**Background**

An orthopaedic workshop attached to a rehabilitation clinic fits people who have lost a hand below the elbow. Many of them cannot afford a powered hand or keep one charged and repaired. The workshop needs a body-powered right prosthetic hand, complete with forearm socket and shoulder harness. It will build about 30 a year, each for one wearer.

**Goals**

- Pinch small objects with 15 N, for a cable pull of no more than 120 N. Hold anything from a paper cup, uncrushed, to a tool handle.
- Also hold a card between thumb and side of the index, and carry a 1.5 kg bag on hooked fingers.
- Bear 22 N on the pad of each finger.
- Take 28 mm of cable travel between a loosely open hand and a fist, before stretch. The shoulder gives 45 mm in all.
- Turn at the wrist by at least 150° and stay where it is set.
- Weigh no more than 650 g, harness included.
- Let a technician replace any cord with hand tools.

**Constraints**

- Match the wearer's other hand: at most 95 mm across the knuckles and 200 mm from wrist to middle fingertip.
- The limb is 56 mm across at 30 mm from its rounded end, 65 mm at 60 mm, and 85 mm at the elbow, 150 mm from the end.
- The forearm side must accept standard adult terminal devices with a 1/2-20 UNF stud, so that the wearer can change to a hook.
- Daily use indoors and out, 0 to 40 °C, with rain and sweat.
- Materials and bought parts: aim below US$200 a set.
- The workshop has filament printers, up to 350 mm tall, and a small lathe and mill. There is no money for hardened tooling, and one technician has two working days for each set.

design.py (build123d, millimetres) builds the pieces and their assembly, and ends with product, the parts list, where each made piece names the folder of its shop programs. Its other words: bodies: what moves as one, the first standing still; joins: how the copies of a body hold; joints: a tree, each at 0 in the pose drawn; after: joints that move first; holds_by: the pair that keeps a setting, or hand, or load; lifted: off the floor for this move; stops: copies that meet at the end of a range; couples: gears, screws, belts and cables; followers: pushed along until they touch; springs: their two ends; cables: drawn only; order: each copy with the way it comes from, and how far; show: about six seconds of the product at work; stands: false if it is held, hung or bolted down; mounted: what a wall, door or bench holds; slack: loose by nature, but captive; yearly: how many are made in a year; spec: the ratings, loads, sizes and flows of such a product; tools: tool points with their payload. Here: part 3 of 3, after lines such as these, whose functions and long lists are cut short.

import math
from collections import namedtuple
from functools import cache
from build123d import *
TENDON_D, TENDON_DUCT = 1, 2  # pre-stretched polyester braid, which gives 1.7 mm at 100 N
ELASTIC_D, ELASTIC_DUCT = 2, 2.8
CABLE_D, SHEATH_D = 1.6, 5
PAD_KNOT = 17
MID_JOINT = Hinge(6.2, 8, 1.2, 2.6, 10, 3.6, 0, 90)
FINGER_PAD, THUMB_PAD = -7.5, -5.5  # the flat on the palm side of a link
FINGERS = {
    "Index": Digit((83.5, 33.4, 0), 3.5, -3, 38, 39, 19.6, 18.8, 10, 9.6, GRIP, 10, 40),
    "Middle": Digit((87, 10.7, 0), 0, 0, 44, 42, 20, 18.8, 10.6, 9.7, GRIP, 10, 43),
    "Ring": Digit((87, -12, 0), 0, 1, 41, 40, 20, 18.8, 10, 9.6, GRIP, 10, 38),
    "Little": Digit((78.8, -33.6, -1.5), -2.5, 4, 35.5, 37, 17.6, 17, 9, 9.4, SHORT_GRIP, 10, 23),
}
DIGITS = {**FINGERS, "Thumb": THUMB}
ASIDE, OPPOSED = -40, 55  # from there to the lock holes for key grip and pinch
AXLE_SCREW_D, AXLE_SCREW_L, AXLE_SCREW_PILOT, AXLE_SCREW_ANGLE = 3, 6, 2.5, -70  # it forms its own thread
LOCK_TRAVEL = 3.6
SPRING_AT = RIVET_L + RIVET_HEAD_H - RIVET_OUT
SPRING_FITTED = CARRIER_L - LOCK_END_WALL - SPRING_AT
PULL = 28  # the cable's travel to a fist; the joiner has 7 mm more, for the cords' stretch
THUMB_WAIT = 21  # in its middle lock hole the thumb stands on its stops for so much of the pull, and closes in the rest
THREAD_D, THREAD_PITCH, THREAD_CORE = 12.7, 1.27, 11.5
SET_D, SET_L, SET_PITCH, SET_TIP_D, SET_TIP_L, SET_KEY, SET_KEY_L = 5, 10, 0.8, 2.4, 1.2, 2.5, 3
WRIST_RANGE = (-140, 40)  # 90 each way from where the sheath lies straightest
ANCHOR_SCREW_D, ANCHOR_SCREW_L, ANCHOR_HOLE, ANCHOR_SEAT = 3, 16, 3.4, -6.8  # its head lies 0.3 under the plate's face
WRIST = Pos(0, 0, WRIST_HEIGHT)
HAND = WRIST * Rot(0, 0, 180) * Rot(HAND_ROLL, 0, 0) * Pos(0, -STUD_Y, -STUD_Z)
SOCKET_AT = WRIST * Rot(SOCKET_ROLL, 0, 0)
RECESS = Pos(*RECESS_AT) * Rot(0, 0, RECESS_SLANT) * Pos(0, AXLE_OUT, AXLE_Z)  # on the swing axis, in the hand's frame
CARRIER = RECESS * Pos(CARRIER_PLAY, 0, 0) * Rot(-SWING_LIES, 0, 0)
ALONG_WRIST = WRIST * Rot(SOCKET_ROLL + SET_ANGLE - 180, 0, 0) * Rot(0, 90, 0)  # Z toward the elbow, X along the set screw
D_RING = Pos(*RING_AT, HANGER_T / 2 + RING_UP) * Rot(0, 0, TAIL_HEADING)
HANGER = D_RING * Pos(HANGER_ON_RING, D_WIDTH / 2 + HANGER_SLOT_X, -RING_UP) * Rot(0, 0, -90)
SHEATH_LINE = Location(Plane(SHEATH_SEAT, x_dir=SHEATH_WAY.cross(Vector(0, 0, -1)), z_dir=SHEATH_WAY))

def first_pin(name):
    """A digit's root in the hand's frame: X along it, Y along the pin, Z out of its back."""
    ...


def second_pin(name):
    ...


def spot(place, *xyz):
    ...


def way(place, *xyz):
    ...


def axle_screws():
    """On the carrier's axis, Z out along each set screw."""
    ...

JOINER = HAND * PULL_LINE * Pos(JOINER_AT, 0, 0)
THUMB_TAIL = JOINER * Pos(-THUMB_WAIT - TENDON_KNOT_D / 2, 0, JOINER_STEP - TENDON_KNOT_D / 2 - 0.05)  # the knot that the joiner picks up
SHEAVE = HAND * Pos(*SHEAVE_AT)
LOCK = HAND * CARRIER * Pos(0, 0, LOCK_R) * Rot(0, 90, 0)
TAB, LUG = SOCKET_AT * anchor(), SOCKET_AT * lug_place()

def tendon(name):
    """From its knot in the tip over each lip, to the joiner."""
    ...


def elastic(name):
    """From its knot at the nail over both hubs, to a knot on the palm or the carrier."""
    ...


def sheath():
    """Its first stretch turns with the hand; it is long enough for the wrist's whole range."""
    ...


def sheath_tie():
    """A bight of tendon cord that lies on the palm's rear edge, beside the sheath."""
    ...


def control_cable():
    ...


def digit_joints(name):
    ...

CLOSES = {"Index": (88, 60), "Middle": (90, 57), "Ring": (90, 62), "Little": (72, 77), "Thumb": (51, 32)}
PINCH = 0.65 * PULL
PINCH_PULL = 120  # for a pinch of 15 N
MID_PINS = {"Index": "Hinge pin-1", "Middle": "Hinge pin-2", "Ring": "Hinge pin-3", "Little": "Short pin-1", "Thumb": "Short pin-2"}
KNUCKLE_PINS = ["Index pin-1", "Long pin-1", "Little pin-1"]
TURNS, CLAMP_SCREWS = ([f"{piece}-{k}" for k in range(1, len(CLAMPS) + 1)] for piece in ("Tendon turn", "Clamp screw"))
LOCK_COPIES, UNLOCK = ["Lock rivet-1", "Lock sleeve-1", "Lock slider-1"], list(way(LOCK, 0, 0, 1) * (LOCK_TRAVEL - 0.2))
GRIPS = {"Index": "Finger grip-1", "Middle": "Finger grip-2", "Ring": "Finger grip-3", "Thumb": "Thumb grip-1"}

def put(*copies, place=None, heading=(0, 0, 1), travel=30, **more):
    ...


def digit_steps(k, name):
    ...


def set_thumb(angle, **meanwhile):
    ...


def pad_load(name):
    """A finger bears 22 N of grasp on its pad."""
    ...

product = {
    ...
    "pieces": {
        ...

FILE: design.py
        "Friction screw": {"bought": "set screw with nylon tip M5 x 10, socket 2.5", "material": "steel, 45H", "finish": "black steel", "grams": 0.9,
                           "threads": [{"male": True, "d": SET_D, "pitch": SET_PITCH, "from": [0, 0, SET_TIP_L], "to": [0, 0, SET_L]}]},
        "Cover screw": {"bought": "TAPPING 2.9x9.5"}, "Cover dowel": {"bought": "ISO2338 2.5x10"}, "Hanger screw": {"bought": "ISO7045 M4x6"},
        "Sheave dowel": {"bought": "ISO2338 2.5x14"}, "Clamp screw": {"bought": "ISO7045 M2.5x5"},
        "Axle screw": {"bought": "hardened set screw M3 x 6, socket 1.5, thread-forming in plastic", "material": "steel, 45H", "finish": "black steel", "grams": 0.25,
                       "threads": [{"male": True, "d": AXLE_SCREW_D, "pitch": -0.5, "from": [0, 0, 0], "to": [0, 0, -AXLE_SCREW_L]}]},
        "Anchor screw": {"bought": "slotted countersunk screw ISO 2009 M3 x 16, A2", "material": "stainless steel 304", "finish": "stainless steel", "grams": 0.9,
                         "threads": [{"male": True, "d": ANCHOR_SCREW_D, "pitch": 0.5, "from": [0, 0, -2], "to": [0, 0, -ANCHOR_SCREW_L]}]},
        "Anchor spacer": {"bought": "aluminium round spacer M3 x 3, plain, outside 6", "material": "aluminium", "finish": "plain aluminium", "grams": 0.16},
        "Anchor washer": {"bought": "large or penny washer ISO7093 M3, 9 x 0.8, zinc steel", "material": "mild steel", "finish": "zinc steel", "grams": 0.35},
        "Anchor nut": {"bought": "ISO10511 M3"},
    },
    "bodies": {
        "socket": ["Socket-1"],
        "palm": ["Palm-1", "Cover-1", "Cover screw-1", "Cover screw-2", "Cover dowel-1", "Wrist stud-1", "Stud nut-1", "Lock plate-1", "Sheath stop-1",
                 *KNUCKLE_PINS, "Elastic knot-6", "Elastic knot-7", "Sheave dowel-1"],
        "sheave": ["Sheave-1"],
        "carrier": ["Thumb carrier-1", "Short pin-3", "Elastic knot-8", "Lock spring-1", "Lock bush-1", "Swing axle-1", "Swing axle-2", "Axle screw-1", "Axle screw-2"],
        "lock": LOCK_COPIES,
        **{f"{name.lower()} root": [f"{name} root-1"] for name in DIGITS},
        **{f"{name.lower()} tip": [f"{name} tip-1", MID_PINS[name], f"Elastic knot-{k}", f"Tendon knot-{k}", *([GRIPS[name]] if name in GRIPS else [])] for k, name in enumerate(DIGITS, 1)},
        "joiner": ["Tendon joiner-1", "Cable ball-1", *TURNS, *CLAMP_SCREWS],
        "thumb cord": ["Tendon knot-6"],
        "harness": ["Hanger-1", "Hanger screw-1", "Cable ball-2", "D-ring-1", "Harness tail-1", "Hook tape-1", "Loop tape-1", "Shoulder loop-1"],
    },
    # Stud nut and hanger screw are set with threadlocker, balls, sheath stop and collar are swaged on, and the tapes hook into each other; none is listed
    "joins": [
        ["Wrist body-1", "Socket-1", "glue"], ["Limb cup-1", "Socket-1", "glue"], ["Anchor plate-1", "Socket-1", "glue"],
        *[[copy, "Palm-1", "glue"] for copy in ("Cover dowel-1", "Sheave dowel-1", "Lock plate-1", "Wrist stud-1", *KNUCKLE_PINS)],
        ["Lock bush-1", "Thumb carrier-1", "glue"],
        ["Lock slider-1", "Lock rivet-1", "snap"],
        *[[grip, f"{name} tip-1", "press"] for name, grip in GRIPS.items()],  # stretched on
        *[[pin, f"{name} tip-1", "stake"] for name, pin in MID_PINS.items()], ["Short pin-3", "Thumb carrier-1", "stake"],
        *[[copy, "Harness tail-1", "sew"] for copy in ("Hook tape-1", "Loop tape-1", "Shoulder loop-1")],
    ],
    "joints": [
        # The wrist has no stop: the sheath's slack ends its turn, and with the sheath freed the hand screws off
        {"name": "wrist", "type": "screw", "on": "socket", "moves": "palm", "at": list(WRIST.position), "axis": [1, 0, 0], "pitch": THREAD_PITCH,
         "range": list(WRIST_RANGE), "holds_by": ["Friction ring-1", "Stud nut-1"], "lifted": True},
        {"name": "thumb swing", "type": "hinge", "on": "palm", "moves": "carrier", "at": list((HAND * RECESS).position), "axis": list(way(HAND * RECESS, -1, 0, 0)),
         "range": [ASIDE, OPPOSED], "after": {"thumb lock": LOCK_TRAVEL}, "holds_by": ["Lock rivet-1", "Lock plate-1"], "lifted": True},
        {"name": "thumb lock", "type": "slide", "on": "carrier", "moves": "lock", "at": list(LOCK.position), "axis": list(way(LOCK, 0, 0, 1)), "range": [0, LOCK_TRAVEL]},
        *[joint for name in DIGITS for joint in digit_joints(name)],
        # The joiner floats and swivels on its cords, and the harness follows the shoulder. Both give 4 mm more as the tips open to their stops.
        {"name": "joiner", "type": "slide", "on": "palm", "moves": "joiner", "at": list(JOINER.position), "axis": list(way(JOINER, -1, 0, 0)), "range": [0, PULL], "slack": True},
        {"name": "thumb cord", "type": "slide", "on": "palm", "moves": "thumb cord", "at": list(THUMB_TAIL.position), "axis": list(way(JOINER, -1, 0, 0)),
         "range": [0, PULL - THUMB_WAIT], "slack": True},
        {"name": "sheave", "type": "hinge", "on": "palm", "moves": "sheave", "at": list(SHEAVE.position), "axis": list(way(SHEAVE, 0, 0, -1))},
        {"name": "pull", "type": "slide", "on": "socket", "moves": "harness", "at": list(HANGER.position), "axis": [1, 0, 0], "range": [0, PULL], "holds_by": "hand", "slack": True},
    ],
    "stops": [
        *[{"joint": "thumb lock", "at": at, "between": ["Lock slider-1", "Thumb carrier-1"]} for at in (0, LOCK_TRAVEL)],
        *[{"joint": f"{name.lower()} knuckle", "at": 0, "between": [f"{name} root-1", "Thumb carrier-1" if name == "Thumb" else "Palm-1"]} for name in DIGITS],
        *[{"joint": f"{name.lower()} middle joint", "at": d.droop - d.lies, "between": [f"{name} tip-1", f"{name} root-1"]} for name, d in DIGITS.items()],
        *[{"joint": f"{name.lower()} middle joint", "at": d.droop - d.lies + MID_JOINT.travel, "between": [f"{name} tip-1", f"{name} root-1"]} for name, d in FINGERS.items()],
    ],
    "followers": [{"joint": "thumb cord", "between": ["Tendon knot-6", "Tendon joiner-1"], "toward": -1}],  # the thumb's elastic draws the knot forward
    "couples": [
        {"follows": "joiner", "drive": "pull", "ratio": 1, "cable": True},
        *[{"follows": f"{name.lower()} {joint}", "drive": "joiner", "ratio": angle / PULL, "cable": True}
          for name in FINGERS for joint, angle in zip(("knuckle", "middle joint"), CLOSES[name])],
        *[{"follows": f"thumb {joint}", "drive": "thumb cord", "ratio": angle / (PULL - THUMB_WAIT), "cable": True}
          for joint, angle in zip(("knuckle", "middle joint"), CLOSES["Thumb"])],
    ],
    "springs": [{"copy": "Lock spring-1", "from": ["lock", list(spot(LOCK, 0, 0, SPRING_AT))], "to": ["carrier", list(spot(LOCK, 0, 0, SPRING_AT + SPRING_FITTED))]}],
    # No electrics: the wearer's shoulder is the supply. One steel cable pulls five tendons; five elastics open the digits.
    "cables": [
        {"d": CABLE_D, "finish": "steel", "through": control_cable()},
        {"d": SHEATH_D, "finish": "black plastic", "through": sheath()},
        *[{"d": TENDON_D, "finish": "white plastic", "through": cord} for cord in [*map(tendon, DIGITS), sheath_tie()]],
        *[{"d": ELASTIC_D, "finish": "black rubber", "through": elastic(name)} for name in DIGITS],
    ],
    "order": [
        *[{"group": name.lower(), "steps": digit_steps(k, name)} for k, name in enumerate(DIGITS, 1)],
        {"group": "tray", "steps": [
            put("Palm-1"), put("Lock plate-1", path=[list(way(HAND * RECESS, 1, 0, 0) * 10), list(way(HAND * RECESS, 0, 1, 0) * 30)]),
            put("Sheave-1", path=[list(way(HAND, -1, 0, 0) * 12), list(way(HAND, 0, 0, 1) * 25)]), put("Sheave dowel-1", place=HAND, heading=(0, 0, -1)),
            put("@middle", place=HAND, heading=(1, 0, 0)), put("@ring", place=HAND, heading=(1, 0, 0)), put("Long pin-1", place=HAND, heading=(0, -1, 0), travel=70),
            put("@index", place=HAND * first_pin("Index"), heading=(1, 0, 0)), put("Index pin-1", place=HAND * first_pin("Index"), heading=(0, 1, 0)),
            put("@little", place=HAND * first_pin("Little"), heading=(1, 0, 0)), put("Little pin-1", place=HAND * first_pin("Little"), heading=(0, -1, 0)),
            put("Elastic knot-6", "Elastic knot-7", in_place="tied")]},
        {"group": "hand", "steps": [
            put("Thumb carrier-1"), put("@thumb", place=HAND * first_pin("Thumb"), heading=(1, 0, 0)),
            put("Short pin-3", place=HAND * first_pin("Thumb"), heading=(0, 1, 0)), put("Elastic knot-8", in_place="tied"),
            put("Lock spring-1", place=LOCK, heading=(0, 0, -1), travel=45), put("Lock rivet-1", place=LOCK, heading=(0, 0, -1), travel=35),
            put("Lock sleeve-1", place=LOCK, heading=(0, 0, -1), travel=35), put("Lock bush-1", place=LOCK, heading=(0, 0, -1)),
            put("Lock slider-1", path=[UNLOCK, list(way(HAND * CARRIER, 0, 0, 1) * 15)], aside={"Lock rivet-1": UNLOCK, "Lock sleeve-1": UNLOCK}),
            put("@tray", place=HAND * RECESS, heading=(0, -1, -0.6), travel=40, aside={copy: UNLOCK for copy in LOCK_COPIES}),
            *[step for k, place in enumerate(axle_screws(), 1) for step in (
                put(f"Swing axle-{k}", place=HAND * RECESS, heading=(-1, 0, 0), travel=60), put(f"Axle screw-{k}", place=HAND * CARRIER * place))],
            put("Wrist stud-1", path=[list(way(HAND, 1, 0, 0) * 37.5), list(way(HAND, 11, 0, 2.6) * 11), list(way(HAND, 0, -1, 8) * 40)]),
            put("Stud nut-1", place=WRIST, heading=(1, 0, 0), travel=40),
            put("Sheath stop-1", place=HAND * SHEATH_LINE, heading=(0, 1, 0)),
            put("Tendon joiner-1", place=JOINER), put("Cable ball-1", in_place="threaded"), put("Tendon knot-6", in_place="tied"),
            put(*TURNS, in_place="wound"), put(*CLAMP_SCREWS, place=JOINER),
            put("Cover dowel-1", place=HAND), put("Cover-1", place=HAND), put("Cover screw-1", "Cover screw-2", place=HAND),
            *[put(grip, place=HAND * second_pin(name), heading=(1, 0, 0)) for name, grip in GRIPS.items()]]},
        put("Socket-1"),
        put("Wrist body-1", place=WRIST, heading=(-1, 0, 0), travel=45),
        put("Limb cup-1", path=[list(way(SOCKET_AT, 100, 2.4, 6) * 60), list(way(SOCKET_AT, 100, 4.8, 16) * 160)]),
        put("Friction ring-1", place=WRIST, heading=(-1, 0, 0)),
        put("@hand", place=WRIST, heading=(-1, 0, 0), travel=40),
        put("Friction screw-1", place=ALONG_WRIST, heading=(1, 0, 0)),
        put("Anchor plate-1", place=TAB, heading=(0, 0, -1), travel=15), put("Anchor screw-1", place=TAB, heading=(0, 0, -1), travel=20),
        put("Sheath collar-1", place=LUG), put("Anchor spacer-1", place=TAB), put("Anchor tab-1", place=TAB), put("Anchor washer-1", place=TAB), put("Anchor nut-1", place=TAB),
        {"group": "harness", "steps": [
            put("D-ring-1"), put("Harness tail-1", in_place="threaded"), put("Hook tape-1", place=D_RING, heading=(0, 1, 0)),
            put("Loop tape-1", place=D_RING, heading=(0, 1, 0)), put("Shoulder loop-1", place=D_RING),
            put("Hanger-1", place=D_RING, heading=(0, 0, -1)), put("Cable ball-2", place=D_RING), put("Hanger screw-1", place=D_RING)]},
        put("@harness", place=D_RING),
    ],
    "show": [
        *set_thumb(OPPOSED), {"move": {"pull": PINCH}, "seconds": 0.8}, {"move": {"pull": 0}, "seconds": 0.5},
        {"move": {"wrist": -60}, "seconds": 0.8},
        *set_thumb(ASIDE), {"move": {"pull": PULL}, "seconds": 0.9}, {"move": {"pull": 0}, "seconds": 0.6},
        *set_thumb(0, wrist=0),
    ],
    "tools": [{"on": "Middle tip-1", "at": list(spot(HAND * second_pin("Middle"), PAD_KNOT, 0, FINGER_PAD)), "payload_kg": 1.5}],  # a bag on the hooked fingers
    "stands": False, "mounted": ["Socket-1"],  # worn on the forearm
    "spec": {"grams": 550,  # an estimate, summed from hand, socket, cable and harness
             "loads": [pad_load(name) for name in FINGERS], "mates": [["Wrist stud-1", "1/2-20"]],
             "work": [{"drive": "pull", "by": "arm", "out": "joiner", "travel": PULL, "newtons": PINCH_PULL}]},
}
